**Kick-off: corded robot for cleaning pool floors**

Our customer is a large pool-equipment brand that sells to owners of private pools. It reopens our price every year, so aim for a factory cost of 90 euros, without cord and supply box. Plan for 20,000 a year.

What it must do:
- Clean floors of up to 10 x 5 m, 2.5 m deep, passing over the whole area at least twice in a two-hour run.
- Cross liner folds and grit 7 mm high.
- Keep back 0.7 mm grit always, and 60 micron dust when the owner wants it. Hold 1.5 litres of debris, 0.5 kg wet.
- Let the owner set course and pace by hand, and empty it without tools.

What it must fit:
- The customer's poolside box: 24 V DC, 60 W at most, with a timer that can swap the polarity.
- The customer's floating cord: 8 mm across, two cores of 1.5 mm². A dealer must be able to change it without opening the sealed electrics.
- A carton of 460 x 420 x 300 mm inside.

What it must stand:
- Chlorinated or salted water up to 36 °C, and summers of sun on the poolside.
- Being lifted out full of water, by hand or by the cord: count on 110 N.
- Electrics to IP68.
- No 8 mm rod may reach anything driven while the machine is closed.

It may weigh 5.5 kg at most without its cord.

We have our own toolroom, moulding presses, machining, sheet-metal work, welding and an assembly hall. Suppliers nearby cover castings, rubber, springs, textiles, extrusions, circuit boards, motors and printed prototypes.

**Design reasoning**

**What the brief comes down to**

Two passes over 50 m² in 7,200 s, with a suction strip 0.27 m wide and the side hoods not counted, need 100 / (0.27 x 7,200) = 0.05 m/s. At 0.1 m/s the water resists a body of about 0.29 x 0.2 m with 0.5 x 1,000 x 0.1² x 0.058 = 0.3 N. Moving on a flat floor is easy, then. Suction, sealing and cost are the hard parts. The load cases are a 110 N lift, 0.25 bar of water outside the dry space, and a clogged filter.

**Moving and sucking with one motor**

1. *The pump's jet drives the robot.* Geared wheel motors would hold a course better on slopes, but they add a gearbox and more sealed shafts to a 90 euro product. The pump has to throw its water out anyway. At an estimated 8 m³/h (0.0022 m³/s) through a 53 mm duct, the jet pushes with 1,000 x 0.0022² / 0.00224 = 2.2 N. Four free wheels are enough.

2. *A propeller sits on each end of one motor shaft.* The jet must leave at either end for the robot to reverse. One propeller with a diverter would save power but needs an actuator. With two, swapping the polarity is enough: one outlet blows its flap open while suction shuts the other. The price is the propeller churning behind the shut flap, 0.06 to 0.08 N m, or about 18 W at 2,500 rpm.

3. *Motor.* The blowing propeller takes 0.04 N m, the churning one up to 0.08 and the seals 0.02, together 0.12 to 0.14 N m. The bought 24 V motor gives 0.14 rated and 0.4 peak. It draws 2.2 A, so 53 W.

4. *The whole shell is the suction chamber.* A duct from filter to pump would need a gasket at each opening. Instead the shell's edge rests on the chassis and laps it at the front and sides. Some water leaks past.

**Keeping the motor dry and the cord replaceable**

5. The motor sits in a PBT-GF30 barrel, closed by two caps on O-rings 57 x 2. Greased twin-lip seals 8 x 18 x 5 run on hard-chromed tracks of the shaft. The barrel lies close round the motor, so its heat passes into the water.

6. The cord ends in a moulded plug with an O-ring, held by two screws in the barrel's neck over a socket bedded in epoxy. Pulling the plug bares only its contacts; the barrel stays shut. Its bell mouth bends the cord at a radius of 24 mm, and a ball on the crown lets the cord swing 25° each way.

**Picking up dirt from an uneven floor**

7. The intake channel is 270 x 30 mm, with its foot 8 mm above the floor. The wheels reach 53 mm further out, so a hood moulded on each side of the chassis carries the channel out between them. With the hoods, water enters at 0.0022 / 0.011 = 0.2 m/s on average, against 0.27 m/s without. A roller before and behind the channel keeps the suction on its 270 mm; the hoods have no rollers and suck less. The roller spindles float in slots, 1 mm down and 10 mm up, so the robot stands on its wheels and the rollers ride over folds. A row of soft bristles loosens the dirt.

8. The rollers are sawn from PVC pipe 50 x 3 with moulded plugs. This avoids a mould with a core 250 mm long.

9. The basket holds about 211 x 229 x 44 mm less its inlet collar, or 2 litres. A 0.59 mm mesh covers it, and a 50 micron felt can be laid under the mesh. Rubber flaps keep the dirt in when the pump stops. At an estimated shut-off pressure of 0.04 bar, a clogged filter pulls up with 0.004 x 211 x 229 = 193 N, or 48 N on each of four catches. The frame is therefore PP-GF30 with a skirt 22 mm deep. So that no dirty water passes under the basket, a gasket of soft EPDM sponge lies round the deck's inlet. Two ribs under the basket let it be squeezed from 3 to 2 mm. At an estimated 0.04 N/mm² its 1,900 mm² push back with 76 N, or 19 N on each catch. A clogged filter presses the basket down with 0.004 x (211 x 229 - 190 x 38) = 164 N, which is more, so the catches still see 48 N.

**Setting course and pace by hand**

10. Each outlet has a ring that turns 40° each way. Its flap is hinged at the foot, so turning the ring sends the jet sideways. A slider on the flap's pin stops the flap at 40, 55 or 70°.

11. Bars with gaps of about 5 mm guard each outlet. Inside the shell, a cage round each pump inlet leaves about 7 mm between its bars.

**Wheels, trim and lifting**

12. Four equal PP wheels of 122 mm run on acetal bushes, wet, on two 10 mm stainless axles. With 110 / 4 = 27.5 N at a tread's outer edge, 43 mm from the chassis boss, the axle sees 12 MPa.

13. Two foam floats of about 0.33 litre lift 3 N each. They leave the robot an estimated 7 N heavy, so it stays down without loading the wheels much.

14. The handle is a hollow arch of two welded halves. Taken as a simple beam of 145 mm, 110 N x 145 / 4 gives about 5 MPa in the grip.

**Materials and making**

At 20,000 a year every shaped plastic piece repays a mould.

- ASA: shell, panels, handle, cord socket, outlet rings and flaps, for the sun.
- ABS: chassis, button plate and flap strips. It is cheaper than ASA. The plate and strips are shaded; the chassis's black flanks see some sun and need a weathering test, and ASA if they turn brittle.
- PBT-GF30: motor housing, caps, clamps, propellers, inlet grids, hinges and latch keeper, where shape must hold under load.
- Acetal: button, cord ball, outlet bases, sliders, catches, bushes, wheel retainers and roller hangers, which slide or snap.
- PP: basket and wheels. Mesh and felt are polypropylene too, so the mesh welds to its frame and the floor felts to the basket.
- EPDM flaps, hanger seals and gasket, mesh and felt are cut with steel-rule dies.
- Axles, spindles and roller tubes are sawn and turned.
- Both outlets share their moulds, as do all four wheels.
- Bought: motor, seals, O-rings, 608 bearings in acetal, brush, cord plug and socket, pins, spring plungers and screws.

**Wiring**

Two leads run from the neck's socket along a groove in the barrel to a suppressor board on the motor. The board's suppressors must work at either polarity, since the supply reverses. There are no sensors.

**Assembly**

1. Fit socket, motor and board in the barrel, close the caps and test for leaks at 0.5 bar.
2. Screw the handle to the shell, then clamp in the pump and screw in the floats.
3. Fit grids, panels, button and propellers, and snap on the outlets.
4. Plug in the cord, seat its ball and screw down the cord socket. Fit the hinges.
5. Fit keeper, drain flaps, brush and rollers to the chassis, glue the hanger seals and the gasket on its deck, and fit axles and wheels.
6. Lay in basket, felt and framed mesh, and fit the catches.
7. Join shell and chassis at the hinges.

To empty it, the owner presses the front button, swings the shell up 90° until it clicks, and turns four catches.

**Check against the brief**

- Two passes in two hours: to be tested. It needs 0.05 m/s; flow and thrust are estimates.
- Whole area: missed. The wheels stand outside the 270 mm channel, which alone would leave about 53 mm along a wall unswept. The side hoods reach to about 4 mm from that wall; their weaker suction has to be tested. The corners stay missed even so, because the intake's front edge, 32 mm ahead of the robot's middle, stops 414 / 2 - 32 = 175 mm short of a wall ahead, and its rear edge 414 / 2 + 2 = 209 mm short of one behind. This stays open: the intake must reach nearer both ends, or the customer be asked whether brushing the corners by hand will do.
- 7 mm folds: missed by estimate from a standstill with the slider at 40°, otherwise to be tested. They pass underneath, as the lowest rigid part of the chassis is 8 mm up and the rollers rise 10 mm. But with half of the 7 N on an axle, its wheels need 3.5 x 28 / 54 = 1.8 N of push to climb 7 mm, and the jet gives about 2.2 N by the estimate above, less what the flap turns upward. With the slider at 40° the jet leaves about 50° above level and pushes with 2.2 x cos 50° = 1.4 N, too little from a standstill: larger floats must lighten the robot.
- Filtering: to be tested. The 0.59 mm mesh stops 0.7 mm grit, and the felt holds 60 micron dust. The deck's eight holes for the roller hangers' prongs would leave gaps of about 1.2 mm past the filter, so a rubber seal on the deck covers each pair, with slots of 3 x 2.9 mm that the prongs' barbs fill. The gasket closes the joint under the basket.
- Debris: volume met, about 2 litres against 1.5; 0.5 kg wet is to be tested.
- Course and pace by hand: met, 40° each way and three openings.
- Emptying without tools: met, as button and catches are worked by hand.
- 24 V and 60 W: not shown yet. Running takes 53 W, or 55 W at the motor's rated 0.14 N m, but the propellers' torque is an estimate and has to be measured. The motor's start, at about 7 A or 168 W, is above that for a moment and is to be tested on the customer's box. The box has its own current limit: held to 60 / 24 = 2.5 A, the motor still gives 0.4 x 2.5 / 7 = 0.14 N m against the seals' 0.02, which should start it.
- Cord change: met. Two screws free the ball and two more the plug, with the barrel shut.
- Carton: met, with 460 x 420 x 300 mm inside. The robot is 414 mm long over the wheels (418 with a flap open), 376 wide and about 264 high.
- Water and sun: to be tested, above all the acetal in chlorine. The button's spring is of 304 steel and must become 316 for salted water.
- 110 N lift: the handle's grip is at 5 MPa. Its feet, the hinges and latch that carry the chassis, the pump's clamps and the cord plug's screws, 55 N each, are to be tested.
- IP68: to be tested.
- 8 mm rod: met, with gaps of about 7 and 5 mm.
- Mass: 4.75 kg allowed for, to be weighed.
- 90 euros: not costed; moulds, bought parts and assembly must be priced before release. The single motor, the ABS chassis, pipe rollers and shared moulds serve it.

Weak spots still open:
- The motor has no torque in reserve at the top of the pump's estimate. If measurement confirms that figure, the propellers need a finer pitch.
- Leaks round the shell may cost a tenth of the flow. If the suction proves too weak, the rear seam needs a rubber lip.
- The thin outlet rings and the side hoods need a knock test, and thicker walls if they crack.

design.py (build123d, millimetres) builds the pieces and their assembly, and ends with product, the parts list, where each made piece names the folder of its shop programs. Its other words: bodies: what moves as one, the first standing still; joins: how the copies of a body hold; joints: a tree, each at 0 in the pose drawn; after: joints that move first; holds_by: the pair that keeps a setting, or hand, or load; lifted: off the floor for this move; followers: pushed along until they touch; rolls: how it runs on the floor; springs: their two ends; cables: drawn only; order: each copy with the way it comes from, and how far; show: about six seconds of the product at work; slack: loose by nature, but captive; along: threaded on before the wire is fixed; limbs: a latch, tab or flap that bends as part of its piece; yearly: how many are made in a year; spec: the ratings, loads, sizes and flows of such a product; drives: what moves each axis; tools: tool points with their payload. Part 1 of 3:

FILE: design.py
"""Corded water-jet pool floor cleaner. X across, Y along the travel with the button end at -Y, Z up."""

import functools
import math

from build123d import *


CUT, KEEP = Mode.SUBTRACT, Mode.INTERSECT
SIDES = (1, -1)
WALL, SHELL_WALL, DRAFT = 2.5, 3, 0.7
BOSS, PILOT, CLEAR = 7.5, 2.8, 3.8  # for 3.5 thread-forming screws
SMALL_PILOT, SMALL_CLEAR = 2.3, 3.2  # for 2.9 thread-forming screws

# Shell: one quarter of each section, from the middle of the end round to the middle of the side, rim first
SHELL_ROWS = [
    [(0, 196, 56), (59, 194.5, 56), (108, 191, 56), (133, 188.5, 56), (144, 185, 56), (145, 167, 56), (146, 139, 56), (147.5, 94, 56), (148.5, 48, 56), (149, 0, 56)],
    [(0, 194, 86), (59, 192.5, 86), (108, 189, 86), (132, 186.5, 86), (143, 183, 86), (144, 166, 86), (145, 139, 86), (146.5, 94, 86), (147.5, 48, 86), (148, 0, 86)],
    [(0, 192.5, 112), (59, 191, 112), (108, 187.5, 112), (131, 185, 112), (142, 181.5, 112), (143, 165, 113), (144, 137, 119), (145, 93, 127), (146, 47, 132), (146.5, 0, 134)],
    [(0, 191.5, 130), (58, 190, 130), (107, 186.5, 130), (130, 184, 130), (141, 180, 130), (142, 163, 131), (143, 135, 138), (144, 91, 146), (145, 46, 151), (145.5, 0, 153)],
    [(0, 186, 144), (56, 184.5, 144), (103, 181, 144), (128, 178, 144), (139, 174, 143), (141, 160, 142), (139, 133, 146), (135, 90, 151), (133, 45, 155), (132, 0, 156)],
    [(0, 174, 151.5), (53, 173, 151.5), (98, 170, 151.5), (122, 167.5, 151.5), (135, 165, 150), (138, 154, 149), (131, 128, 150), (116, 87, 154), (108, 44, 158), (105, 0, 159)],
    [(0, 160.5, 160.5), (51, 159.5, 160.5), (91, 157, 160.5), (114, 155, 160.5), (128, 153, 158), (134, 145, 156), (126, 122, 157), (103, 84, 167), (88, 43, 176), (84, 0, 178)],
    [(0, 146.5, 169.5), (46, 145.5, 169.5), (83, 143.5, 169.5), (105, 142, 169), (120, 140, 166), (127, 133, 164), (120, 114, 167), (98, 79, 184), (79, 41, 199), (73, 0, 203)],
    [(0, 128.5, 181.5), (41, 128, 181.5), (72, 126, 181.5), (92, 125, 181), (105, 122, 177), (112, 115, 175), (107, 99, 179), (88, 69, 193), (69, 36, 206), (63, 0, 210)],
    [(0, 99, 201), (30, 98.5, 201), (52, 98, 201.5), (67, 96, 201), (76, 92, 198), (80, 86, 197), (77, 74, 200), (65, 52, 208), (53, 27, 215), (49, 0, 217)],
    [(0, 68, 219), (18, 68, 219), (31, 67, 219), (40, 65, 219), (44, 61, 219), (46, 56, 219), (45, 48, 219), (40, 34, 220.5), (35, 18, 221.5), (33, 0, 222)],
    [(0, 46, 222), (9, 45, 222), (16, 43, 222), (20, 40, 222), (22, 36, 222), (23, 31, 222), (23, 25, 222.5), (22, 17, 223), (21, 9, 223), (21, 0, 223)],
    [(0, 28, 224), (4, 27, 224), (7, 25, 224), (9, 22, 224), (10, 19, 224), (11, 16, 224), (11, 12, 224), (11, 8, 224), (11, 4, 224), (11, 0, 224)],
]
BOW_AXIS = Axis((0, -1005, 0), (0, 0, 1))  # both ends are bowed in plan, R 1200
SEAM_Z, ARCH_Z, ARCH_Y = 82, 122.5, 181
SEAM_GAP, SWING_GAP, PANEL_GAP = 0.05, 0.3, 0.1  # the pump sucks from the whole shell: its edge rests on the chassis, and only the rear runs free
LAP_H, LAP_Y, LAP_HALF, LAP_PLAY, SIDE_LAP_Y = 3, 192.2, 126, 0.25, 135  # the chassis's lips inside the shell's edge
SEAM = [(170, SEAM_Z), (78, SEAM_Z), (76, 84), (62, 84, 12), (44, 72.5, 45)]  # x, z
SWING = [(44, 39.2, 45), (62, 29, 12), (76, 28.5), (78, 30), (128, 27.7), (138, 26.6), (141, 26), (160, 26)]  # the rear edge: x, radius from the hinge
SWING_MIDDLE = 39.7
PAD_Z, PAD_X, PAD_Y, SOCKET_SCREW_Y, SOCKET_T = 226, 25.5, 50, 35, 2.5
BALL_Z, BALL_R, CORD_D = 224, 21, 8

# End panels
END_PROFILE = [(195.5, 56), (190.5, 140.5, 30), (80, 213, 100), (40, 223.5)]  # y, z
PANEL_EDGE = [(0, 63, 218), (24, 66, 217), (44, 80, 211), (58, 97, 200), (74, 120, 185), (91, 144, 168), (102, 165, 154), (99, 183, 136), (76, 189, 116),
              (50, 192, 98), (25, 193, 85), (0, 194, 81)]
PANEL_APEX = Vector(0, 69, 86)  # the panel's edge is a taper that seats in the shell
RECESS = [(16, 30.5, 25), (31, 18, 30), (40.5, -8, 50), (41, -41.5, 22)]  # about the pump axis
BACK_WALL, DUCT_END, DUCT_R, DUCT_BORE = 86, 131, 28.8, 26.7  # back wall and bore
REGISTER_R, REGISTER_H, REGISTER_PLAY = 28.2, 2, 0.1  # rings on the panel and on the motor's cap, which the grid centres on each other
SNAP_AT, SNAP_HALF, SNAP_FLOOR, SNAP_TOP = 112, 2.7, 28.2, 29  # the duct's lugs for the outlet's barbs
PANEL_SCREWS = [(s * 12, -37) for s in SIDES]
CELL_PITCH, CELL_WEB, CELL_DEPTH = 5, 0.9, 0.5
SCALE_R, SCALE_STEP = 34, 10
BUTTON_Z, BUTTON_R, BUTTON_TRAVEL = 107, 17.5, 6
GUIDE_END, LEG_FRONT, LEG_T, LEG_HALF, PLATE_SCREW_X = 162, 172, 3.5, 8, 27
KEEPER_Z, KEEPER_LEG, KEEPER_Y, KEEPER_SCREW_X, HOOK_PLAY, HOOK_SPARE = 82, 10, 180, 18, 0.7, 2.2

# Handle: outer and inner edge of each section in the plane of its seam, and how square the outer side is
HANDLE_PLANE = Plane((0, 108.5, 251.5), x_dir=(1, 0, 0), z_dir=(0, -0.8, 0.6))
HANDLE_HALF, FOOT_Y, FOOT_SCREW, FOOT_GATE_X = 10, -75, (74, 4.5), 67
HANDLE_ROWS = [((82, FOOT_Y), (63, FOOT_Y), 1), ((92, -42), (69, -42), 1), ((82, -8), (64, -24), 1),
               ((71, 1), (57, -18), 0.5), ((56, 7), (47, -15), 0.1), ((30, 11), (27, -13.5), 0), ((0, 12.5), (0, -13), 0)]
GRIP_DOTS, GRIP_DOT_PITCH, GRIP_DOT_D = 7, 5, 2.4
LEG_FACET, FACET_H = [(85.5, -65), (92.6, -42), (83.2, -10)], 6
HANDLE_DOWELS = [(s * 42, -2.5) for s in SIDES]

# Pump: stations along its axis are measured from the middle of the robot
PUMP_Z = 177
HOUSING_HALF, HOUSING_R, COLLAR_R, LUG_R, CAP_T = 52, 29.3, 33, 35, 4
MOTOR_R, MOTOR_FROM, MOTOR_TO, MOTOR_PILOT, MOTOR_SCREW_X = 26, -45, 41, 22, 19
BOARD_Y, BOARD_T, BOARD_SCREW_X = 43, 1.6, 21.5
NECK_TOP, NECK_BORE, NECK_DEPTH, GLAND_SCREW_Y = 38, 13, 8.5, 10.5
LEAD_RIDGE, RIDGE_PLAY = [(6.5, 27.5), (2.8, 31)], 0.5  # half of the ridge over the leads' groove: x, height
LIP_SEAL_AT, IMPELLER_AT, IMPELLER_L, SHAFT_HALF = 58.5, 87, 12, 106
SHAFT_D, STUB_D, STUB_FLAT, NUT_D = 8, 6, 2.2, 4
IMPELLER_R, BLADES, BLADE_TWIST, BLADE_RISE, BLADE_ROOT, BLADE_TIP = 25.5, 3, 65, 7.6, 1.5, 3.4  # a right-handed pitch of 42
CLAMP_X, CLAMP_Y, CLAMP_Z, CLAMP_T = 40, 32, 200, 3
FLOAT_X, FLOAT_Y, FLOAT_Z, FLOAT_SEAT = 60, 20, 195, 8

# Outlets
RING_FROM, RING_TO, RING_R, RING_BORE, COLLAR_OUT, POINTER_R = 126, 137, 34.2, 32.55, 31, 41
ARM_END, ARM_HALF, RIB_Y, RING_RANGE = 104, 5, 7, 40
FLAP_R, FLAP_T, FLAP_PIN, GUIDE_PIN = 33, 3, (153, -33.5), (146, -35)  # the pins as (station, height)
SWIRLS, SWIRL_STEP = 8, 36
FLAP_STEPS = (40, 55, 70)  # openings that the slider sets
FLAP_PIN_D, FLAP_PIN_L, GUIDE_PIN_D, GUIDE_PIN_L = 2.5, 40, 2.5, 36
CHEEK_IN, CHEEK_OUT, SLIDER_W, SLIDER_X = 14.5, 17.5, 7, 7.5
FRONT_TURN, REAR_TURN = -10, 25

# Chassis
TUB_WALL, FLOOR_Z, TUB_HALF = 3, 18, 137.5
TUB_PROFILE = [(140, FLOOR_Z, 25), (175, 36, 30), (192.5, 62, 40), (196.5, 135)]  # y, z
INTAKE_Y, INTAKE_HALF, DECK_Z, CHIMNEY_X, CHIMNEY_HALF, CHIMNEY_Z = -17, 15, 66, 92, 10.5, 76  # deck and chimney
ROLLER_OFFSET, ROLLER_R, ROLLER_HALF, ROLLER_WALL, HANGER_X, HANGER_Z, HANGER_R = 48, 25, 126, 3, 131, 30, 21
ROLLER_DROP, ROLLER_RISE = 1, 10  # the rollers lie on the floor by their own weight, and ride up over what they meet
ROLLER_YS = [INTAKE_Y + s * ROLLER_OFFSET for s in SIDES]
BRACKET_HALF, BRACKET_Z, BRACKET_RIB_YS, LIP_HALF, LIP_Y, LIP_Z = 47, 44, (-44, -12, 12, 44), 54, -171, 28
HOOD_X, HOOD_HALF, HOOD_Z, HOOD_WALL = 187, 18, 32, 2.6  # the side hoods end 1 inside the wheels' outer faces
DRAIN_XS, DRAIN_HALF = (-33, -11, 11, 33), 9.5
BRUSH_HALF, BRUSH_W, BRUSH_TIPS, BRUSH_Z, BRUSH_TOP, TUFT_PITCH = 141, 6, 1.5, 13, 21, 5
BRUSH_SCREW_X = 115
FIELD, FIELD_H = [(77.5, 90), (76, 63, 18), (35, 55, 80)], 0.6  # the field under the shell's front edge: x, z
DRAIN_SCREW_Y, STRIP_SCREW_X, VALVE_T, VALVE_HALF = 85, 32, 1.5, 47
HINGE_X, HINGE_Y, HINGE_Z, HINGE_RANGE = 120, 174, 106, 90
COLUMN_Z, COLUMN_SCREW_YS, LEAF_Z, LEAF_SCREW = 92, (119, 132), 120, (9.5, 166)

# Filter
BASKET_X, BASKET_Y, BASKET_H, BASKET_WALL, BASKET_RIM, BASKET_LIP, COLLAR_H = 108, 117, 47, 2.5, 6, 1.5, 18
GASKET_T, GASKET_W, BASKET_RIB_Y = 2, 4, 57  # the basket stands on two ribs, which set the gasket's squeeze
VALVE_X, VALVE_SCREW_Y, DRAIN_WINDOW_XS, DRAIN_WINDOW_Y = 48, 18.5, (-60, -20, 20, 60), 92
FRAME_RIB_XS, FRAME_RIB_YS = (-63, -21, 21, 63), (-69, -23, 23, 69)
FELT_T, BEAD_H, SCREEN_T, FRAME_T, FRAME_RIB_H, FRAME_SKIRT = 2, 0.8, 0.5, 6, 12, 22
FRAME_Z = DECK_Z + GASKET_T + BASKET_H + FELT_T + SCREEN_T
CATCH_X, CATCH_Y, CATCH_Z, CATCH_T, CATCH_WEB_Z = 124, 72, FRAME_Z + FRAME_T, 4, 108

# Running gear
WHEEL_R, WHEEL_X, WHEEL_W, AXLE_Y, AXLE_D, AXLE_HALF, AXLE_BOSS_X = 61, 152, 36, 146, 10, 163, 145
SPOKES, HUB_FACE, BUSH_R = 5, 17.5, 8
HUB_FOOT, HUB_LIP, HUB_LIP_BORE = AXLE_BOSS_X + 0.5 - WHEEL_X, 1.5, 11.5  # the hub's lip stops the wheel on the chassis's boss
WHEEL_TURNS = (-9, -131, 0, 0)


def lean(height, angle=DRAFT):
    return abs(height) * math.tan(math.radians(angle))


def polar(radius, angle):
    return radius * math.cos(math.radians(angle)), radius * math.sin(math.radians(angle))


def corners(points):
    """Each corner of an outline with the ways to its neighbours, its radius, and 1 if it is convex."""
    spots = [Vector(p[0], p[1]) for p in points]
    area = sum(a.cross(b).Z for a, b in zip(spots, spots[1:] + spots[:1]))
    for k, p in enumerate(points):
        back, on = (spots[k - 1] - spots[k]).normalized(), (spots[(k + 1) % len(spots)] - spots[k]).normalized()
        yield spots[k], back, on, p[2] if len(p) > 2 else 0, math.copysign(1, on.cross(back).Z * area), math.copysign(1, area)


def outline(points, plane=Plane.XY):
    """A sketch through corners (u, v), or (u, v, radius) where they are rounded."""
    ends, edges = [], []
    for spot, back, on, radius, _, turn in corners(points):
        half = math.radians(back.get_angle(on)) / 2
        a, b = (spot + way * radius / math.tan(half) for way in (back, on))
        ends.append((a, b))
        if radius:
            edges.append(Edge.make_three_point_arc(a, spot + (back + on).normalized() * (radius / math.sin(half) - radius), b))
    lines = [Edge.make_line(p[1], q[0]) for p, q in zip(ends, ends[1:] + ends[:1])]
    arcs = iter(edges)
    face = Face(Wire([e for p, line in zip(points, lines) for e in ([next(arcs), line] if len(p) > 2 and p[2] else [line])]))
    return plane * (face if face.normal_at().Z > 0 else -face)


def inset(points, by):
    """The outline moved inward."""
    moved = []
    for spot, back, on, radius, convex, turn in corners(points):
        a, b = Vector(back.Y, -back.X) * turn, Vector(-on.Y, on.X) * turn
        spot += (a + b) * (by / (1 + a.dot(b)))
        moved.append((spot.X, spot.Y, radius and max(radius - by * convex, 0.3)))
    return moved


def both(half):
    """An outline from its half at +u; a corner on the axis is left out."""
    side = [p for p in half if p[0]]
    return side + [(-p[0], *p[1:]) for p in reversed(side)]


def oblong(u0, u1, v0, v1, radius=0):
    return [(u0, v0, radius), (u1, v0, radius), (u1, v1, radius), (u0, v1, radius)]


def prism(points, start, end, draft=DRAFT, plane=Plane.XY):
    """An outline at start, extruded to end; it narrows by the draft."""
    if draft < 0:
        return prism(inset(points, lean(end - start, draft)), end, start, -draft, plane)
    way = math.copysign(1, end - start)
    base, height = outline([(p[0], p[1] * way, *p[2:]) for p in points]), Vector(0, 0, abs(end - start))
    solid = Solid.extrude_taper(base, height, draft) if draft else Solid.extrude(base, height)
    solid = solid if solid.center().Z > 0 else solid.mirror(Plane.XY)
    return Plane(plane.offset(start).origin, x_dir=plane.x_dir, z_dir=plane.z_dir * way) * solid


def peg(d, start, end, at=(0, 0), draft=DRAFT, plane=Plane.XY):
    """A round boss or core pin, d across at start; it narrows toward end."""
    foot = Plane(plane.from_local_coords((*at, start)), x_dir=plane.x_dir, z_dir=plane.z_dir * math.copysign(1, end - start))
    if not draft:
        return Solid.make_cylinder(d / 2, abs(end - start), foot)
    return Solid.make_cone(d / 2, d / 2 - lean(end - start, draft), abs(end - start), foot)


def pilot(start, end, at=(0, 0), plane=Plane.XY, d=PILOT):
    """The cored hole for a thread-forming screw, with its lead-in."""
    way = math.copysign(1, end - start)
    hole = turned([(0, start), (d / 2 + 0.4, start), (d / 2 + 0.05, start + way * 0.5), (d / 2 + 0.05 - lean(end - start), end), (0, end)])
    return plane * (Pos(*at) * hole)


def turned(points, angle=360):
    """A section (r, z) revolved about Z."""
    return Solid.revolve(outline(points, Plane.XZ), angle, Axis.Z)


ALONG_Y = Plane((0, 0, 0), x_dir=(-1, 0, 0), z_dir=(0, 1, 0))  # u across, v up, stations toward +Y
PUMP_END = Plane((0, 0, PUMP_Z), x_dir=(-1, 0, 0), z_dir=(0, 1, 0))
BUTTON_END = Plane((0, 0, BUTTON_Z), x_dir=(-1, 0, 0), z_dir=(0, 1, 0))
SIDE_VIEW = Plane((0, 0, 0), x_dir=(0, 0, 1), z_dir=(-1, 0, 0))  # (station, height) of a piece that is drawn along Z
HALF_TURN = Rot(0, 0, 180)


# ---------------------------------------------------------------- shell

def blend(points, t):
    """The fair curve that four neighbouring points steer."""
    weights = ((1 - t) ** 3, 3 * t ** 3 - 6 * t * t + 4, -3 * t ** 3 + 3 * t * t + 3 * t + 1, t ** 3)
    return tuple(sum(w * p[k] for w, p in zip(weights, points)) / 6 for k in range(3))


@functools.cache
def skin(depth=0.0):
    """The shell's outer body, or the body that lies depth under it."""
    rings = []
    for row in SHELL_ROWS:
        half = row + [(x, -y, z) for x, y, z in row[-2::-1]]
        rings.append(half + [(-x, y, z) for x, y, z in half[-2:0:-1]])
    past = lambda a, b: [tuple(2 * u - v for u, v in zip(p, q)) for p, q in zip(a, b)]
    rings = [past(rings[0], rings[1]), *rings, past(rings[-1], rings[-2])]
    count, last = len(rings[0]), len(SHELL_ROWS) - 1

    def spot(u, v):
        i, j = math.floor(u), min(int(v), last - 1)
        return Vector(blend([blend([ring[(i + k) % count] for k in (-1, 0, 1, 2)], u - i) for ring in rings[j:j + 4]], v - j))

    sections = []
    for v in [k / 2 for k in range(2 * last + 1)]:
        points = []
        for u in [k / 2 for k in range(2 * count)]:
            p = spot(u, v)
            normal = (spot(u, v + 0.01) - p).cross(spot(u + 0.01, v) - spot(u - 0.01, v)).normalized()
            normal = {0: Vector(normal.X, normal.Y, 0), last: Vector(0, 0, 1)}.get(v, normal)
            points.append(p - normal * depth)
        sections.append(Wire([Edge.make_spline(points, periodic=True, parameters=list(range(2 * count + 1)))]))
    return Solid.make_loft(sections)


def arch(drop=0.0, foot=50):
    """The side view of the shell's lower edge, and what lies under it."""
    z, top = SEAM_Z - drop, ARCH_Z - drop
    rise = Edge.make_three_point_arc((-ARCH_Y, z), (0, top), (ARCH_Y, z))
    return Plane.YZ * Face(Wire([rise, *Wire.make_polygon([(ARCH_Y, z), (ARCH_Y, foot), (-ARCH_Y, foot), (-ARCH_Y, z)], close=False).edges()]))


def end_seam(drop, reach):
    """The front view of the shell's lower edge, and what lies under it."""
    return both([(reach, -30), (reach, SEAM_Z - drop)] + [(x, z - drop, *r) for x, z, *r in SEAM[1:]])


def front_lap(play=0.0):
    """All that lies behind the face of the chassis's front lip, which locates the shell beside its latch; with play, the shell's rebate for it."""
    with BuildPart() as part:
        add(HALF_TURN * bowed([(175, 70), (LAP_Y + play, 70), (LAP_Y + play - lean(20, 0.8), 90), (175, 90)]))
        add(prism(end_seam(-LAP_H - play, LAP_HALF + 2 * play), -200, -170, 0, ALONG_Y), mode=KEEP)
    return part.part


@functools.cache
def under_seam(end_gap=0.0, arch_gap=0.0, swing_gap=0.0, reach=240):
    """All that lies under the shell's lower edge. At the rear the edge is round about the hinge, so that the seam is narrow and still opens."""
    swing = [(r + swing_gap, x, *blend_radius) for x, r, *blend_radius in SWING]
    swing = [(0, SWING[-1][0]), *swing[::-1], (SWING_MIDDLE + swing_gap, 0), *[(r, -x, *more) for r, x, *more in swing], (0, -SWING[-1][0])]
    with BuildPart() as part:
        add(prism(end_seam(end_gap, reach), -reach, reach, 0, ALONG_Y))
        extrude(arch(arch_gap), reach, both=True)
        add(Plane.YZ * (Pos(HINGE_Y, HINGE_Z) * turned(swing)), mode=CUT)
    return part.part


def panel_edge(gap=0.0):
    """The tapered plug that a panel's edge lies on."""
    axis = Vector(0, 1, 1).normalized()
    ring = [Vector(p) - PANEL_APEX for p in PANEL_EDGE] + [Vector(-x, y, z) - PANEL_APEX for x, y, z in PANEL_EDGE[-2:0:-1]]
    cuts = [Wire([Edge.make_spline([PANEL_APEX - axis * gap + p * (far / p.dot(axis)) for p in ring], periodic=True)]) for far in (60, 150)]
    return Solid.make_loft(cuts, ruled=True)


def foot_pocket(grow=0.0):
    """The pocket for the handle's right foot; its floor is square to the leg."""
    (x1, _), (x0, _), _ = HANDLE_ROWS[0]
    floor = Plane(HANDLE_PLANE.from_local_coords((0, FOOT_Y - grow, 0)), x_dir=(1, 0, 0), z_dir=HANDLE_PLANE.y_dir)
    rim = oblong(x0 - 0.5 - grow, x1 + 0.5 + grow, -HANDLE_HALF - 0.4 - grow * 0.7, HANDLE_HALF + 0.4 + grow, 1.2 + grow)
    mouth = [(u + (-0.7, 9.5, 9.5, -0.7)[k], v - (22, 22, 0, 0)[k], r) for k, (u, v, r) in enumerate(rim)]  # the front wall is upright
    return Solid.make_loft([outline(rim, floor).outer_wire(), outline(mouth, floor.offset(28)).outer_wire()], ruled=True)


def oval(grow, z):
    return Plane.XY.offset(z) * Wire([Edge.make_ellipse(PAD_X + grow, PAD_Y + grow)])


LEAF_SCREWS = [(sx * HINGE_X + s * LEAF_SCREW[0], LEAF_SCREW[1]) for sx in SIDES for s in SIDES]
SHELL_BOSSES = ([(sx * CLAMP_X, sy * CLAMP_Y, CLAMP_Z, 16) for sx in SIDES for sy in SIDES]
                + [(sx * FLOAT_X, sy * FLOAT_Y, FLOAT_Z - FLOAT_SEAT, 21) for sx in SIDES for sy in SIDES]
                + [(x, y, LEAF_Z, 25 if abs(x) > HINGE_X else 28) for x, y in LEAF_SCREWS])  # x, y, foot, hole depth


@functools.cache
def shell_bodies():
    """The shell's outside, the room in it, and what is sunk into it from above."""
    with BuildPart() as outside:
        add(skin())
        add(Solid.make_loft([oval(0.5, PAD_Z - 8), oval(0, PAD_Z)], ruled=True))
    with BuildPart() as fittings:
        add([peg(BOSS, z, 230, (x, y), -DRAFT) for x, y, z, _ in SHELL_BOSSES])
        add([prism(oblong(-CLAMP_X, CLAMP_X, s * CLAMP_Y - 0.8, s * CLAMP_Y + 0.8), CLAMP_Z + 1, 230, -0.5) for s in SIDES])
        add([prism(oblong(s * FLOAT_X - 0.7, s * FLOAT_X + 0.7, -FLOAT_Y, FLOAT_Y), FLOAT_Z, 230, -0.5) for s in SIDES])  # the floats bear up on these
        add([prism(oblong(x - 0.7, x + 0.7, y + 2.5, 195), LEAF_Z, 170, -0.5) for x, y in LEAF_SCREWS])  # the open shell leans on these
        add(peg(2 * HOUSING_R, -HOUSING_HALF, HOUSING_HALF, draft=0, plane=PUMP_END), mode=CUT)
        add(PUMP_END * lead_ridge(RIDGE_PLAY), mode=CUT)
        add([foot_pocket(WALL), foot_pocket(WALL).mirror(Plane.YZ)])
    with BuildPart() as room:
        add(skin(SHELL_WALL))
        add(Solid.make_loft([oval(-2, PAD_Z - 10), oval(-WALL, PAD_Z - WALL)], ruled=True))
        add(fittings.part.solids(), mode=CUT)
        add(turned([(0, BALL_Z - 9), (BALL_R + 0.5, BALL_Z - 9), (BALL_R + 3.2, PAD_Z - 1), (0, PAD_Z - 1)]), mode=CUT)
        add([peg(BOSS, PAD_Z - 14.5, PAD_Z - 1, (0, s * SOCKET_SCREW_Y), -DRAFT) for s in SIDES], mode=CUT)
        add([pilot(z, z + depth, (x, y)) for x, y, z, depth in SHELL_BOSSES])
        add(front_lap(LAP_PLAY))
    screw = HANDLE_PLANE.from_local_coords((FOOT_SCREW[0], FOOT_Y - WALL / 2, FOOT_SCREW[1]))
    with BuildPart() as seat:
        with Locations((0, 0, BALL_Z)):
            Sphere(BALL_R + 0.2)
        split(bisect_by=Plane.XY.offset(BALL_Z), keep=Keep.BOTTOM)
        add(peg(2 * BALL_R + 0.4, BALL_Z, PAD_Z + 1, draft=-1))
        split(bisect_by=Plane.XY.offset(BALL_Z - 9), keep=Keep.TOP)
    with BuildPart() as pocket:
        add(foot_pocket())
        seat_line = [(z, FOOT_Y + 0.01 + lean(z, 1)) for z in (-12, 0, 12)]  # the floor follows the draft of the foot, which would rock on a flat one
        add(HANDLE_PLANE * prism([*seat_line, (12, FOOT_Y - 1), (-12, FOOT_Y - 1)], -100, 100, 0, SIDE_VIEW), mode=CUT)
        add(HANDLE_PLANE * peg(7.3, FOOT_Y + 0.2, FOOT_Y - 0.4, (-FOOT_GATE_X, 0), 55, ALONG_Y))  # room for the gate's scar
        add(prism(oblong(screw.X - 2.3, screw.X + 2.3, screw.Y - 2.6, screw.Y + 2.6, 2), screw.Z - 5, screw.Z + 6, -DRAFT))
    _, tip_y, tip_z = PANEL_EDGE[-1]
    scars = [prism(oblong(-3, 3, s * (tip_y - 2.3), s * (tip_y + 3)), tip_z + 0.4, tip_z - 0.3, 40) for s in SIDES]  # room for the scars of the panels' gates
    sunk = [panel_edge(PANEL_GAP), HALF_TURN * panel_edge(PANEL_GAP), *scars, seat.part, pocket.part, pocket.part.mirror(Plane.YZ),
            *(pilot(PAD_Z, PAD_Z - 12.5, (0, s * SOCKET_SCREW_Y)) for s in SIDES)]
    return outside.part, room.part, sunk


def make_shell():
    outside, room, sunk = shell_bodies()
    with BuildPart() as part:
        add(outside)
        add(room, mode=CUT)
        add(sunk, mode=CUT)
        add(under_seam(), mode=CUT)
    return part.part


# ---------------------------------------------------------------- end panels

def bowed(section):
    """A side view (y, z) swept along the bow of the end at +Y."""
    return Solid.revolve(outline(section, Plane.YZ).rotate(BOW_AXIS, -12), 24, BOW_AXIS)


END_SECTION = [(40, 56), *END_PROFILE]


def recess(grow=0.0):
    return prism(inset(both(RECESS), -grow), BACK_WALL - grow, 200, -0.6, PUMP_END)


@functools.cache
def honeycomb():
    """The cells of the panel's pattern, each with its place, and the ticks of the steering scale."""
    face = outline(END_SECTION, Plane.YZ)
    path = Wire([e for e in face.edges() if e.center().Y > 41 and e.center().Z > 57])
    edge = [(x, z) for x, _, z in PANEL_EDGE] + [(-x, z) for x, _, z in PANEL_EDGE[-2:0:-1]]
    mouth = [(p.X, p.Y + PUMP_Z) for p in outline(inset(both(RECESS), -0.8)).outer_wire().positions([k / 48 for k in range(48)])]

    def within(p, ring):
        return sum((a[1] > p.Z) != (b[1] > p.Z) and p.X < a[0] + (p.Z - a[1]) * (b[0] - a[0]) / (b[1] - a[1]) for a, b in zip(ring, ring[1:] + ring[:1])) % 2

    def swing(p, angle):
        return (p - BOW_AXIS.position).rotate(Axis.Z, angle) + BOW_AXIS.position

    def frame(along):
        way = path.tangent_at(along / path.length)
        out = Vector(0, way.Z, -way.Y) * math.copysign(1, way.Z - way.Y)
        return Plane(path.position_at(along / path.length), x_dir=(1, 0, 0), z_dir=out)

    def dimple(shape, plane):
        slope = min(max(math.degrees(math.acos(plane.z_dir.Y)) + 3, 54), 62)  # the walls lean so that the steel draws out
        return prism(inset(shape, -lean(0.1, slope)), 0.1, -CELL_DEPTH, slope, plane)

    hexagon = [polar((CELL_PITCH - CELL_WEB) / math.sqrt(3), 60 * k) for k in range(6)]
    column, cells, ticks = CELL_PITCH * math.sqrt(3) / 2, [], []
    for row in range(int(2 * path.length / CELL_PITCH)):
        plane = frame(row * CELL_PITCH / 2)
        cell, rim = dimple(hexagon, plane), [plane.from_local_coords(polar(3.6, 60 * k)) for k in range(6)]
        for k in range(-24 + row % 2, 25, 2):
            angle = math.degrees(k * column / (plane.origin.Y - BOW_AXIS.position.Y))
            spots = [swing(p, angle) for p in rim]
            on_scale = lambda p: math.hypot(p.X, p.Z - PUMP_Z) < SCALE_R + 3.5 and abs(p.X) < p.Z - PUMP_Z
            if all(within(p, edge) and not within(p, mouth) and not on_scale(p) for p in spots):
                cells.append((swing(plane.origin, angle), cell.rotate(BOW_AXIS, angle)))
    planes = [frame(k / 2) for k in range(int(2 * path.length))]
    for angle in range(-RING_RANGE, RING_RANGE + 1, SCALE_STEP):
        z, x = polar(SCALE_R + abs(angle) / 20, angle)
        plane = min(planes, key=lambda p: abs(p.origin.Z - PUMP_Z - z))
        tick = prism(oblong(-0.6, 0.6, -2.5, 2.5), 0.3, -0.25, 15, plane).rotate(Axis(plane.origin, plane.z_dir), -angle / 2)
        ticks.append(tick.rotate(BOW_AXIS, math.degrees(x / (plane.origin.Y - BOW_AXIS.position.Y))))
    return cells, ticks


def panel_pattern(button):
    """The cells and ticks that both panels have, and the cells that the rear one has in the button's place."""
    cells, ticks = honeycomb()
    taken = lambda p: p.Y > 180 and math.hypot(p.X, p.Z - BUTTON_Z) < BUTTON_R + 3.6
    return [cell for p, cell in cells if taken(p) == button] + ([] if button else ticks)


@functools.cache
def panel_bodies():
    """A panel's face with its recess and duct, and the room behind it. It is drawn at the +Y end."""
    back, width = BACK_WALL - WALL, SNAP_HALF + 0.1
    with BuildPart() as lug:
        add(prism(oblong(DUCT_BORE + 1, SNAP_TOP, -SNAP_HALF, SNAP_HALF), SNAP_AT, SNAP_AT + 5, plane=PUMP_END))
        split(bisect_by=Plane((-SNAP_TOP, SNAP_AT + 1.5, 0), z_dir=(1, -0.25, 0)))
    windows = [prism(oblong(s * (SNAP_FLOOR - 0.3), s * 33, -width - 0.3, width + 0.3), back - REGISTER_H - 1, SNAP_AT, 0.5, PUMP_END) for s in SIDES]  # the grid covers them
    with BuildPart() as face:
        add(bowed(END_SECTION))
        add(recess(), mode=CUT)
        add(peg(2 * DUCT_R, BACK_WALL, DUCT_END, draft=0.6, plane=PUMP_END))
        add([prism(oblong(sx * 27, sx * 32, sy * RIB_Y - 1, sy * RIB_Y + 1), BACK_WALL, RING_FROM - 0.1, 0.5, PUMP_END) for sx in SIDES for sy in SIDES])
        add([lug.part, lug.part.mirror(Plane.YZ), *windows])
    with BuildPart() as room:
        add(bowed(inset([(30, 46), (196.1, 46), *END_PROFILE[1:-1], (30, 226.1)], WALL)))
        add(recess(WALL), mode=CUT)
        add(peg(2 * REGISTER_R, back, back - REGISTER_H, draft=2, plane=PUMP_END), mode=CUT)
        add(peg(2 * DUCT_BORE, back - REGISTER_H, DUCT_END, draft=0.6, plane=PUMP_END))
        add([peg(CLEAR, back, BACK_WALL, at, 0, PUMP_END) for at in PANEL_SCREWS] + windows)
    return face.part, room.part


@functools.cache
def button_guide():
    """The tube and bosses behind the button, and their bores."""
    with BuildPart() as guide:
        add(peg(2 * BUTTON_R + 4.6, GUIDE_END, 196, draft=-DRAFT, plane=BUTTON_END))
        add([peg(BOSS, GUIDE_END, 196, (s * PLATE_SCREW_X, 0), -DRAFT, BUTTON_END) for s in SIDES])
        add(prism(oblong(-LEG_HALF - 0.4, LEG_HALF + 0.4, -30, -10), GUIDE_END, LEG_FRONT, plane=BUTTON_END), mode=CUT)
        add(bowed(inset(END_SECTION, WALL / 2)), mode=KEEP)
        add([pilot(GUIDE_END, 189, (s * PLATE_SCREW_X, 0), BUTTON_END) for s in SIDES], mode=CUT)
    return guide.part, peg(2 * BUTTON_R + 1.2, GUIDE_END, 196, plane=BUTTON_END)


def panel_limit():
    """All that lies within a panel's edge, and round the back of its recess."""
    return panel_edge().fuse(recess(WALL + REGISTER_H + 0.3) & peg(120, BACK_WALL - 5, 120, draft=0, plane=PUMP_END))


@functools.cache
def panel():
    face, room = panel_bodies()
    with BuildPart() as part:
        add(face)
        add(room, mode=CUT)
        add(panel_limit(), mode=KEEP)
        add(panel_pattern(button=False), mode=CUT, clean=False)
    return part.part


def make_front_panel():
    guide, bore = button_guide()
    with BuildPart() as part:
        add(panel(), clean=False)
        add(guide, clean=False)
        add(bore, mode=CUT, clean=False)
    return part.part


def make_rear_panel():
    with BuildPart() as part:
        add(panel(), clean=False)
        add(panel_pattern(button=True), mode=CUT, clean=False)
    return part.part


# ---------------------------------------------------------------- latch

BUTTON_FACE, DIMPLE_R, DIMPLE_DROP = 192.8, 18, 8.5
SPRING_SEAT, SPRING_D, SPRING_WIRE, KEEPER_T = 189.5, 12, 0.9, 3
HOOK_RIB_XS, HOOK_RAMP = (-5, 0, 5), 12
STEM_R, STEM_END = 3.65, 154  # the stem guides the button over 38, so that the hook's ramp doesn't cock it


def make_button():
    back, hook = LEG_FRONT - LEG_T, KEEPER_Z - HOOK_PLAY - BUTTON_Z
    with BuildPart() as part:
        add(peg(2 * BUTTON_R + 0.5, back, 196))
        split(bisect_by=Plane((0, 0, BUTTON_FACE), z_dir=(0, 0.06, 1)), keep=Keep.BOTTOM)
        fillet(part.faces().sort_by(Axis.Z)[-1].edges(), 0.8)
        with Locations((0, -DIMPLE_DROP, BUTTON_FACE + DIMPLE_R - 1)):
            Sphere(DIMPLE_R, mode=CUT, rotation=(90, 0, 0))  # finger dimple
        add(prism(oblong(-LEG_HALF, LEG_HALF, hook - HOOK_RAMP - 2.5, -14), back, LEG_FRONT))  # leg and hook
        add(prism(oblong(-LEG_HALF + 0.1, LEG_HALF - 0.1, hook - 2.5, hook), LEG_FRONT, LEG_FRONT + BUTTON_TRAVEL))
        ramp = [(LEG_FRONT, hook - 2), (LEG_FRONT + BUTTON_TRAVEL - 0.1, hook - 2), (LEG_FRONT, hook - 2 - HOOK_RAMP)]
        add([prism(ramp, x - 1, x + 1, 0, SIDE_VIEW) for x in HOOK_RIB_XS])
        add(peg(2 * BUTTON_R - 4, back, SPRING_SEAT), mode=CUT)
        with PolarLocations(0, 2, 0, 180):
            add(prism(oblong(-STEM_R, STEM_R, -1.15, 1.15), SPRING_SEAT, STEM_END, 0.5))
            add(prism(oblong(-4.7, 4.7, -1, 1), SPRING_SEAT, SPRING_SEAT - 4, 1))
    return part.part


def make_button_plate():
    with BuildPart() as part:
        extrude(outline([(0, -24, 15), (41, 0, 5), (0, 24, 15), (-41, 0, 5)]), -WALL)
        bush = STEM_END + 1 - GUIDE_END
        add([peg(9.8, 0, 3, draft=1), peg(11.4, -WALL, bush, draft=1)])
        add(peg(2 * STEM_R, bush, 3, draft=-0.6), mode=CUT)
        with Locations([(s * PLATE_SCREW_X, 0) for s in SIDES]):
            Hole(CLEAR / 2)
    return part.part


def make_button_spring():
    with BuildPart() as part:
        with BuildSketch():
            Circle(SPRING_D / 2)
            Circle(SPRING_D / 2 - SPRING_WIRE, mode=CUT)
        extrude(amount=SPRING_SEAT - GUIDE_END)
    return part.part


def make_keeper():  # the hook lies 3.8 under it
    legs = [(s * KEEPER_SCREW_X, 0) for s in SIDES]
    with BuildPart() as part:
        extrude(outline(oblong(-25, 25, -6.5, KEEPER_Y - LEG_FRONT - HOOK_SPARE, 2)), KEEPER_T)
        chamfer(part.faces().sort_by(Axis.Z)[-1].edges(), 1)
        add([peg(11.4, 0, -KEEPER_LEG, at) for at in legs])
        add([peg(7.4, KEEPER_T, KEEPER_T - KEEPER_LEG, at) for at in legs], mode=CUT)
        add([peg(CLEAR, 0, -KEEPER_LEG, at, 0) for at in legs], mode=CUT)
    return part.part


# ---------------------------------------------------------------- handle and cord socket

@functools.cache
def handle_body(wall=0.0, seam=0.0):
    """One side of the handle, from its seam outward; with wall, the hollow in it."""
    def section(outer, inner, square, side):
        a, b = (Vector(side * p[0], p[1] + wall * (p[1] == FOOT_Y), seam) for p in (outer, inner))
        way, high = (b - a).normalized(), HANDLE_HALF - wall - seam
        a, wide = a + way * wall, (b - a).length - 2 * wall
        steer = [(0, 0), (0.2, (0.45 + 0.45 * square) * high), ((0.17 - 0.13 * square) * wide, high), (wide / 2, high), (0.86 * wide, high),
                 (wide - 0.2, high / 2), (wide, 0)]
        rise = Vector(0, lean(1, 1) * (outer[1] == FOOT_Y), 1)
        curve = Edge.make_bspline([a + way * s + rise * n for s, n in steer], [0, 0, 0, 0, 1, 2, 3, 4, 4, 4, 4], 3)
        return Wire([curve, Edge.make_line(a + way * wide, a)])

    with BuildPart() as part:
        add(Solid.make_loft([section(*row, 1) for row in HANDLE_ROWS[2:]] + [section(*row, -1) for row in HANDLE_ROWS[-2:1:-1]]))
        add([Solid.make_loft([section(*row, s) for row in HANDLE_ROWS[:3]], ruled=True) for s in SIDES])
    return part.part


def leg_facets():
    """The flat band on the outer side of each leg."""
    band = LEG_FACET + [(x - 2, y) for x, y in reversed(LEG_FACET)]
    return [prism([(s * x, y) for x, y in band], 0, FACET_H, 1) for s in SIDES]


def handle_dots():
    return [peg(GRIP_DOT_D, HANDLE_HALF + 1, HANDLE_HALF - 1.2, (GRIP_DOT_PITCH * (k - GRIP_DOTS // 2), 1), 5) for k in range(GRIP_DOTS)]


@functools.cache
def handle_room(front):
    """The hollow in a half, less its posts and screw blocks."""
    with BuildPart() as room:
        add(handle_body(SHELL_WALL, -1))
        add([peg(6.5 if front else 4.6, 0, HANDLE_HALF, at, -DRAFT) for at in HANDLE_DOWELS], mode=CUT)
        if front:
            add([prism(oblong(s * FOOT_SCREW[0] - 3.8, s * FOOT_SCREW[0] + 3.8, FOOT_Y + 1, FOOT_Y + 16), 0.2, HANDLE_HALF, -DRAFT) for s in SIDES], mode=CUT)
            add([peg(3.2, -1, 7, at) for at in HANDLE_DOWELS])
    return room.part


def foot_pilots():
    return [pilot(FOOT_Y, FOOT_Y + 14, (s * FOOT_SCREW[0], FOOT_SCREW[1]), ALONG_Y, 3.3) for s in SIDES]


def make_handle_front():
    with BuildPart() as part:
        add([handle_body(), *leg_facets()])
        add(handle_room(True), mode=CUT)
        add(foot_pilots() + handle_dots(), mode=CUT)
    return part.part


def make_handle_rear():
    with BuildPart() as part:
        add([handle_body(), *leg_facets()])
        add(handle_room(False), mode=CUT)
        add([peg(3, 0, -3, at, 2) for at in HANDLE_DOWELS])
        add(handle_dots(), mode=CUT)
    return part.part


def make_cord_socket():
    with BuildPart() as part:
        with BuildSketch():
            Ellipse(PAD_X - 1.5, PAD_Y - 2)
        extrude(amount=SOCKET_T)
        chamfer(part.faces().sort_by(Axis.Z)[-1].edges(), 0.6)
        with BuildSketch(Plane.XY.offset(SOCKET_T)):  # a rim stands round the flange
            Ellipse(PAD_X - 3.3, PAD_Y - 4)
        extrude(amount=-0.5, mode=CUT)
        add([peg(10.5, 1, SOCKET_T + 0.5, (0, s * SOCKET_SCREW_Y), 5) for s in SIDES])
        revolve(outline([(0, 1), (BALL_R + 1.6, 1), (BALL_R + 1.5, SOCKET_T), (BALL_R + 0.4, 4), (0, 4)], Plane.XZ))
        with Locations((0, 0, BALL_Z - PAD_Z)):
            Sphere(BALL_R + 0.2, mode=CUT)
        with Locations([(0, s * SOCKET_SCREW_Y, SOCKET_T + 0.5) for s in SIDES]):
            CounterBoreHole(CLEAR / 2, 3.7, 1.5)
    return part.part


def make_cord_ball():  # it is threaded on the cord before the plugs are moulded, and stays with the cord set
    with BuildPart() as part:
        Sphere(BALL_R)
        split(bisect_by=Plane.XY.offset(-5))
        Sphere(BALL_R - WALL, arc_size1=0, align=(Align.CENTER, Align.CENTER, Align.MIN), mode=CUT)  # hollow
        add(peg(2 * (BALL_R - WALL), 0, -6, draft=-1), mode=CUT)
        add(turned([(0, 15), (CORD_D / 2 + 0.3, 15), (CORD_D / 2 + 0.4, BALL_R - 1.7, 3), (CORD_D / 2 + 1.7, BALL_R), (0, BALL_R)]), mode=CUT)  # bell mouth
    return part.part


# ---------------------------------------------------------------- pump, all drawn along Z with Y up

LUG_PLACES = [(LUG_R, 0), (0, LUG_R), (-LUG_R, 0), (0, -LUG_R)]
UPWARD = Plane((0, 0, 0), x_dir=(1, 0, 0), z_dir=(0, 1, 0))
O_RING_AT, O_RING_SEAT_R, SPIGOT_R, SPIGOT_FROM = HOUSING_HALF - 2.7, 30.1, 28.5, 47.8  # for an O-ring 57 x 2
BULKHEAD, MOUTH_AT, MOUTH_R, LEAD_R, LEAD_D = MOTOR_FROM - WALL, 46, SPIGOT_R + 0.15, 27.1, 1.8
MOTOR_SCREWS, BOARD_SCREWS = [(s * MOTOR_SCREW_X, 0) for s in SIDES], [(s * BOARD_SCREW_X, 0) for s in SIDES]
SOCKET_TAIL = oblong(-3, 3, -4, 4, 1.5)
LEAD_FROM, LEAD_WAY = -2.5, 4  # a channel in the socket's tail, in which its leads bend down to pass the neck's hole


def housing_bore():
    """The room in the housing: the motor's bore, the bulkhead's holes, and a groove for the leads."""
    mouth = [(MOUTH_R, O_RING_AT), (O_RING_SEAT_R, O_RING_AT), (O_RING_SEAT_R, HOUSING_HALF - 0.5), (O_RING_SEAT_R + 0.5, HOUSING_HALF), (0, HOUSING_HALF)]
    seat, bore = MOTOR_PILOT / 2 + 0.05, MOTOR_R + 0.1
    with BuildPart() as part:
        add(turned([(r, -z) for r, z in reversed(mouth)]
                   + [(MOUTH_R, BULKHEAD), (seat, BULKHEAD), (seat, MOTOR_FROM - 0.5), (seat + 0.5, MOTOR_FROM), (bore, MOTOR_FROM),
                      (bore + lean(MOUTH_AT - MOTOR_FROM, 0.5), MOUTH_AT - 1), (MOUTH_R, MOUTH_AT)] + mouth))
        add([peg(4.3, BULKHEAD, MOTOR_FROM, at, 0) for at in MOTOR_SCREWS])
        add(prism(oblong(-2.3, 2.3, MOTOR_R - 2, LEAD_R + 1, 1), 0, MOUTH_AT + 0.5, -0.5))
    return part.part


def lead_ridge(grow=0.0):
    """The ridge from the neck to the rear collar, which keeps the wall whole over the leads' groove."""
    return prism(inset(both(LEAD_RIDGE), -grow), 0, MOUTH_AT, 0)


def make_motor_housing():
    with BuildPart() as end:
        with PolarLocations(0, 4):
            add(prism(both([(3.9, HOUSING_R - 1.5), (3.7, LUG_R + 3.7, 3)]), 43, HOUSING_HALF, 0))
        add(turned([(0, 43.5), (HOUSING_R - 2, 43.5), (42, 44.5), (42, 60), (0, 60)]), mode=KEEP)
        add(turned([(0, 44.5), (HOUSING_R - 0.3, 44.5), (COLLAR_R, 48), (COLLAR_R, HOUSING_HALF), (0, HOUSING_HALF)]))
        add([pilot(HOUSING_HALF, HOUSING_HALF - 10, at) for at in LUG_PLACES], mode=CUT)
    rib = [(MOTOR_R + 0.02, MOTOR_FROM), (MOTOR_R + 0.02, MOTOR_TO - 3), (MOTOR_R + 1.2, MOTOR_TO + 2), (MOTOR_R + 1.2, MOTOR_FROM)]
    mouth = NECK_BORE / 2 + 0.05
    with BuildPart() as part:
        Cylinder(HOUSING_R, 2 * HOUSING_HALF)
        add([end.part, end.part.mirror(Plane.XY), lead_ridge()])
        add([peg(NECK_BORE + 5, NECK_TOP, 27, draft=-1, plane=UPWARD), *(peg(6.5, NECK_TOP, 28, (0, s * GLAND_SCREW_Y), -1, UPWARD) for s in SIDES)])
        add(housing_bore(), mode=CUT)
        with PolarLocations(0, 3, -90):  # ribs centre the motor's far end, and with it the shaft in its seal
            add(prism(rib, -0.8, 0.8, 0, Plane.XZ))
        add([pilot(NECK_TOP, NECK_TOP - 7.8, (0, s * GLAND_SCREW_Y), UPWARD, SMALL_PILOT) for s in SIDES], mode=CUT)
        add(UPWARD * turned([(0, NECK_TOP), (mouth + 0.4, NECK_TOP), (mouth, NECK_TOP - 1), (mouth - 0.08, NECK_TOP - NECK_DEPTH), (0, NECK_TOP - NECK_DEPTH)]), mode=CUT)
        add(prism(inset(SOCKET_TAIL, -0.15), NECK_TOP - NECK_DEPTH, MOTOR_R - 1, plane=UPWARD), mode=CUT)
    return part.part


GRID_FROM, GRID_TO, GRID_BARS, GRID_R, GRID_FLAT = BACK_WALL - 2 * WALL, BACK_WALL - WALL, 20, 31.5, 29.8


def make_motor_cap():
    face, top = HOUSING_HALF, HOUSING_HALF + CAP_T
    seal_seat = [(4.6, 66), (4.6, LIP_SEAL_AT + 5), (9, LIP_SEAL_AT + 5), (9, LIP_SEAL_AT), (11, face + 1.5)]  # for a lip seal 8 x 18 x 5
    spigot = [(SPIGOT_R - 2.3, face + 1.5), (SPIGOT_R - 2.1, SPIGOT_FROM), (SPIGOT_R - 0.4, SPIGOT_FROM), (SPIGOT_R, SPIGOT_FROM + 0.8), (SPIGOT_R, face)]
    ring = REGISTER_R + lean(GRID_TO - top, 0.5)
    register = [(ring, top), (ring - 0.03, top + REGISTER_H), (ring - 0.5, top + REGISTER_H + 0.8), (ring - 1.7, top + REGISTER_H + 0.8), (ring - 2, top)]
    with BuildPart() as part:
        revolve(outline([*seal_seat, *spigot, (COLLAR_R, face), (COLLAR_R - 0.1, top), *register, (13.5, top, 1), (11.7, 66, 1.5)], Plane.XZ))
        add([peg(8.6, face, top, at, 1) for at in LUG_PLACES])
        add(prism([(-21, -25), (-17, -41.6, 4), (17, -41.6, 4), (21, -25), (0, -29)], face, top, 1))
        add([peg(BOSS + 0.7, top, GRID_FROM, at) for at in PANEL_SCREWS])
        add([peg(CLEAR, top, face, at, -DRAFT) for at in LUG_PLACES] + [pilot(GRID_FROM, GRID_FROM - 12, at) for at in PANEL_SCREWS], mode=CUT)
        add([peg(4.4, face, GRID_FROM - 14.5, at, 1) for at in PANEL_SCREWS], mode=CUT)
    return part.part


STUB_TO, RELIEF, EDGE = IMPELLER_AT + IMPELLER_L, 1.5, 0.3
IMPELLER_HUB = IMPELLER_L - 0.1  # the nut clamps its washer on the shaft's shoulder, and the flat drives the hub

def screwed(section):
    """A section across the impeller, carried along a blade's helix."""
    return Solid.make_loft([Pos(0, 0, 0.5 + BLADE_RISE * k / 8) * Rot(0, 0, BLADE_TWIST * k / 8) * section.outer_wire() for k in range(9)])


def blade_sector():
    """The angle that a blade covers: its edges end in a land."""
    return turned(oblong(4, IMPELLER_R + 3, 0, IMPELLER_L), BLADE_TWIST).rotate(Axis.Z, 90)


def make_impeller():
    with BuildSketch() as section:
        add(outline(both([(BLADE_ROOT, 4.5), (BLADE_TIP, IMPELLER_R + 1)])))
        Circle(IMPELLER_R, mode=KEEP)
    with BuildPart() as blade:
        add(screwed(section.sketch.face()))
        add(blade_sector(), mode=KEEP)
    with BuildPart() as part:
        add(peg(13, 0, IMPELLER_HUB, draft=1))
        with PolarLocations(0, BLADES):
            add(blade.part)
        with BuildSketch():
            Circle(STUB_D / 2 + 0.15)
            with Locations((0, STUB_FLAT + 0.15 + 2)):
                Rectangle(10, 4, mode=CUT)
        extrude(amount=IMPELLER_L - 2, taper=DRAFT, mode=CUT)
        add(peg(STUB_D + 0.3, IMPELLER_L - 2, IMPELLER_L, draft=0), mode=CUT)
    return part.part


def make_pump_grid():  # no gap between its bars passes an 8 mm finger
    bore = REGISTER_R + REGISTER_PLAY
    with BuildPart() as part:
        add(peg(2 * GRID_R, GRID_FROM, GRID_TO, draft=0))
        add(prism([(-20, -21), (-16.5, -41.2, 4), (16.5, -41.2, 4), (20, -21)], GRID_FROM, GRID_TO, 0))
        add([prism(oblong(s * bore, s * 34.5, -8.5, 8.5, 2), GRID_FROM, GRID_TO, 0) for s in SIDES])
        with PolarLocations(0, GRID_BARS, 180 / GRID_BARS):
            add(prism(oblong(bore, GRID_R - 0.2, -1.1, 1.1), GRID_TO, HOUSING_HALF + CAP_T + 0.3, 0.5))
        add(turned([(0, GRID_FROM), (bore, GRID_FROM), (bore, GRID_TO - 0.5), (bore + 0.5, GRID_TO), (0, GRID_TO)]), mode=CUT)
        add([peg(CLEAR, GRID_FROM, GRID_TO, at, 0) for at in PANEL_SCREWS], mode=CUT)
        add(prism(oblong(-15, 15, GRID_FLAT, GRID_R + 1), GRID_TO, HOUSING_HALF, -0.55), mode=CUT)  # a flat under the panel's skin
    return part.part


def strap(grow, top):
    """The inside of a motor clamp, or a line that runs round it at a distance."""
    r = HOUSING_R + grow
    with BuildSketch() as sketch:
        Circle(r)
        split(bisect_by=Plane.XZ)
        add(outline([(-r, 0), (r, 0), (r + lean(top, 1), top), (-r - lean(top, 1), top)]))
    return sketch.sketch


def make_motor_clamp():
    top = CLAMP_Z - PUMP_Z
    with BuildPart() as part:
        extrude(strap(CLAMP_T, top), 7, both=True)
        extrude(outline(oblong(-CLAMP_X - 5, CLAMP_X + 5, top - CLAMP_T, top)), 7, both=True)
        extrude(strap(0, top + 1), 7, both=True, mode=CUT)
        add(prism(oblong(-CLAMP_X - 5, CLAMP_X + 5, -6.5, 6.5, 3), top, -40, plane=UPWARD), mode=KEEP)
        add([peg(CLEAR, top - CLAMP_T, top, (s * CLAMP_X, 0), 0, UPWARD) for s in SIDES], mode=CUT)
    return part.part


SOCKET_FACE, CONTACTS, CONTACT_L = 2.5 - NECK_DEPTH, [(-2.5, 1.5), (2.5, 2)], 6  # x and diameter: the unlike pins key the plug
PLUG_T, PLUG_RING_Z, CORD_EXIT, CORD_BEND, BELL_ANGLE = 2.5, -3.2, 6, 3 * CORD_D, 30


def make_motor_socket():
    """Two pins moulded into a disc, which is bedded in epoxy in the neck; drawn from the neck's top."""
    with BuildPart() as part:
        add(peg(NECK_BORE - 0.2, -NECK_DEPTH, SOCKET_FACE, draft=0))
        add(prism(SOCKET_TAIL, -NECK_DEPTH, MOTOR_R + 0.1 - NECK_TOP, 0))
        add(prism(oblong(-LEAD_WAY / 2, LEAD_WAY / 2, LEAD_FROM, NECK_BORE / 2), LEAD_R + 1 - NECK_TOP, MOTOR_R - NECK_TOP, 0), mode=CUT)
        add([peg(d, SOCKET_FACE, SOCKET_FACE + CONTACT_L, (x, 0), 0) for x, d in CONTACTS])
    return part.part


def make_cord_plug():
    """Moulded on the cord, round its jacket and two solid contacts, so that no water creeps along the cores. In its bell the cord bends at three diameters."""
    r, root, face, bend = NECK_BORE / 2 - 0.1, NECK_BORE / 2 - 1.2, SOCKET_FACE + 0.2, CORD_BEND - CORD_D / 2
    x, z = polar(bend, BELL_ANGLE)
    rim = (CORD_BEND - x, CORD_EXIT + z)
    groove = [(r, PLUG_RING_Z - 1.05), (root, PLUG_RING_Z - 1.05), (root, PLUG_RING_Z + 1.05), (r, PLUG_RING_Z + 1.05)]  # for an O-ring 10.5 x 1.5
    with BuildPart() as part:
        with BuildSketch(Plane.XZ):
            with BuildLine():
                Polyline((CORD_D / 2, CORD_EXIT), (0, CORD_EXIT), (0, face), (r - 0.4, face), (r, face + 0.6), *groove, (r, CORD_EXIT), (rim[0] + 1.2, rim[1] - 0.6), rim)
                RadiusArc((CORD_D / 2, CORD_EXIT), rim, bend)
            make_face()
        revolve()
        with BuildSketch():
            Circle(NECK_BORE / 2 + 2)
            SlotCenterToCenter(2 * GLAND_SCREW_Y, 7, rotation=90)
        extrude(amount=PLUG_T)
        add([peg(SMALL_CLEAR, 0, PLUG_T, (0, s * GLAND_SCREW_Y), 0) for s in SIDES], mode=CUT)
        add([peg(d, face, face + CONTACT_L + 0.5, (x, 0), 0) for x, d in CONTACTS], mode=CUT)
    return part.part


BOARD_R, BOARD_NOTCH, BOARD_EDGE, BOARD_HOLE = 25.5, 5.5, 4.5, 3.2
HEADER_X, HEADER_Y, HEADER_PITCH, HEADER_PEG = -12, -4.4, 3, 4.32  # Micro-Fit 3.0, two poles, right-angled
BRUSH_PADS = [(12, -16), (12, -8)]


def make_suppressor_board():
    with BuildPart() as part:
        with BuildSketch():
            Circle(BOARD_R)
            with Locations((0, BOARD_EDGE + BOARD_R)):
                Rectangle(3 * BOARD_R, 2 * BOARD_R, mode=CUT)
            with Locations((0, BOARD_EDGE)):
                SlotCenterToCenter(2 * BOARD_EDGE, 2 * BOARD_NOTCH, rotation=90, mode=CUT)
            with Locations(BOARD_SCREWS):
                Circle(BOARD_HOLE / 2, mode=CUT)
            with Locations([(HEADER_X + s * HEADER_PITCH / 2, HEADER_Y) for s in SIDES]):
                Circle(0.51, mode=CUT)
            with Locations((HEADER_X, HEADER_Y + HEADER_PEG)):
                Circle(1.5, mode=CUT)
            with Locations(BRUSH_PADS):
                Circle(0.9, mode=CUT)
        extrude(amount=BOARD_T)
    return part.part


STACK_FROM, STACK_TO, COMMUTATOR_TO, MOTOR_THREAD = -29, 13, 32, 7


def make_motor_field():
    """The bought motor's fixed part: can, magnets, brushes, and end shields with their ball bearings, tapped holes and terminals."""
    a, b, bore, can = MOTOR_FROM, MOTOR_TO, SHAFT_D / 2 + 0.05, MOTOR_R - 2
    with BuildPart() as part:
        revolve(outline([(bore, BULKHEAD + 0.3), (MOTOR_PILOT / 2 - 0.3, BULKHEAD + 0.3), (MOTOR_PILOT / 2, BULKHEAD + 0.6), (MOTOR_PILOT / 2, a), (MOTOR_R - 0.5, a),
                         (MOTOR_R, a + 0.5), (MOTOR_R, b), (bore, b), (bore, b - 8), (13, b - 8), (13, b - 3), (can, b - 3), (can, a + 3), (13, a + 3), (13, a + 7),
                         (bore, a + 7)], Plane.XZ))
        with PolarLocations(0, 2, -70):
            add(turned(oblong(19.3, can, STACK_FROM - 2, STACK_TO + 2), 140))
        with PolarLocations(0, 2, 90):
            add(prism(oblong(8.05, can + 1, -3.5, 3.5), COMMUTATOR_TO - 8, COMMUTATOR_TO - 1, 0))
        add([peg(8, a, a + MOTOR_THREAD + 1, at, 0) for at in MOTOR_SCREWS] + [peg(6, BOARD_Y, BOARD_Y - MOTOR_THREAD - 1, at, 0) for at in BOARD_SCREWS])
        add([peg(4, a, a + MOTOR_THREAD, at, 0) for at in MOTOR_SCREWS] + [peg(3, BOARD_Y, BOARD_Y - MOTOR_THREAD, at, 0) for at in BOARD_SCREWS], mode=CUT)
        add([peg(1.6, b, BOARD_Y + BOARD_T + 1.5, at, 0) for at in BRUSH_PADS])
    return part.part
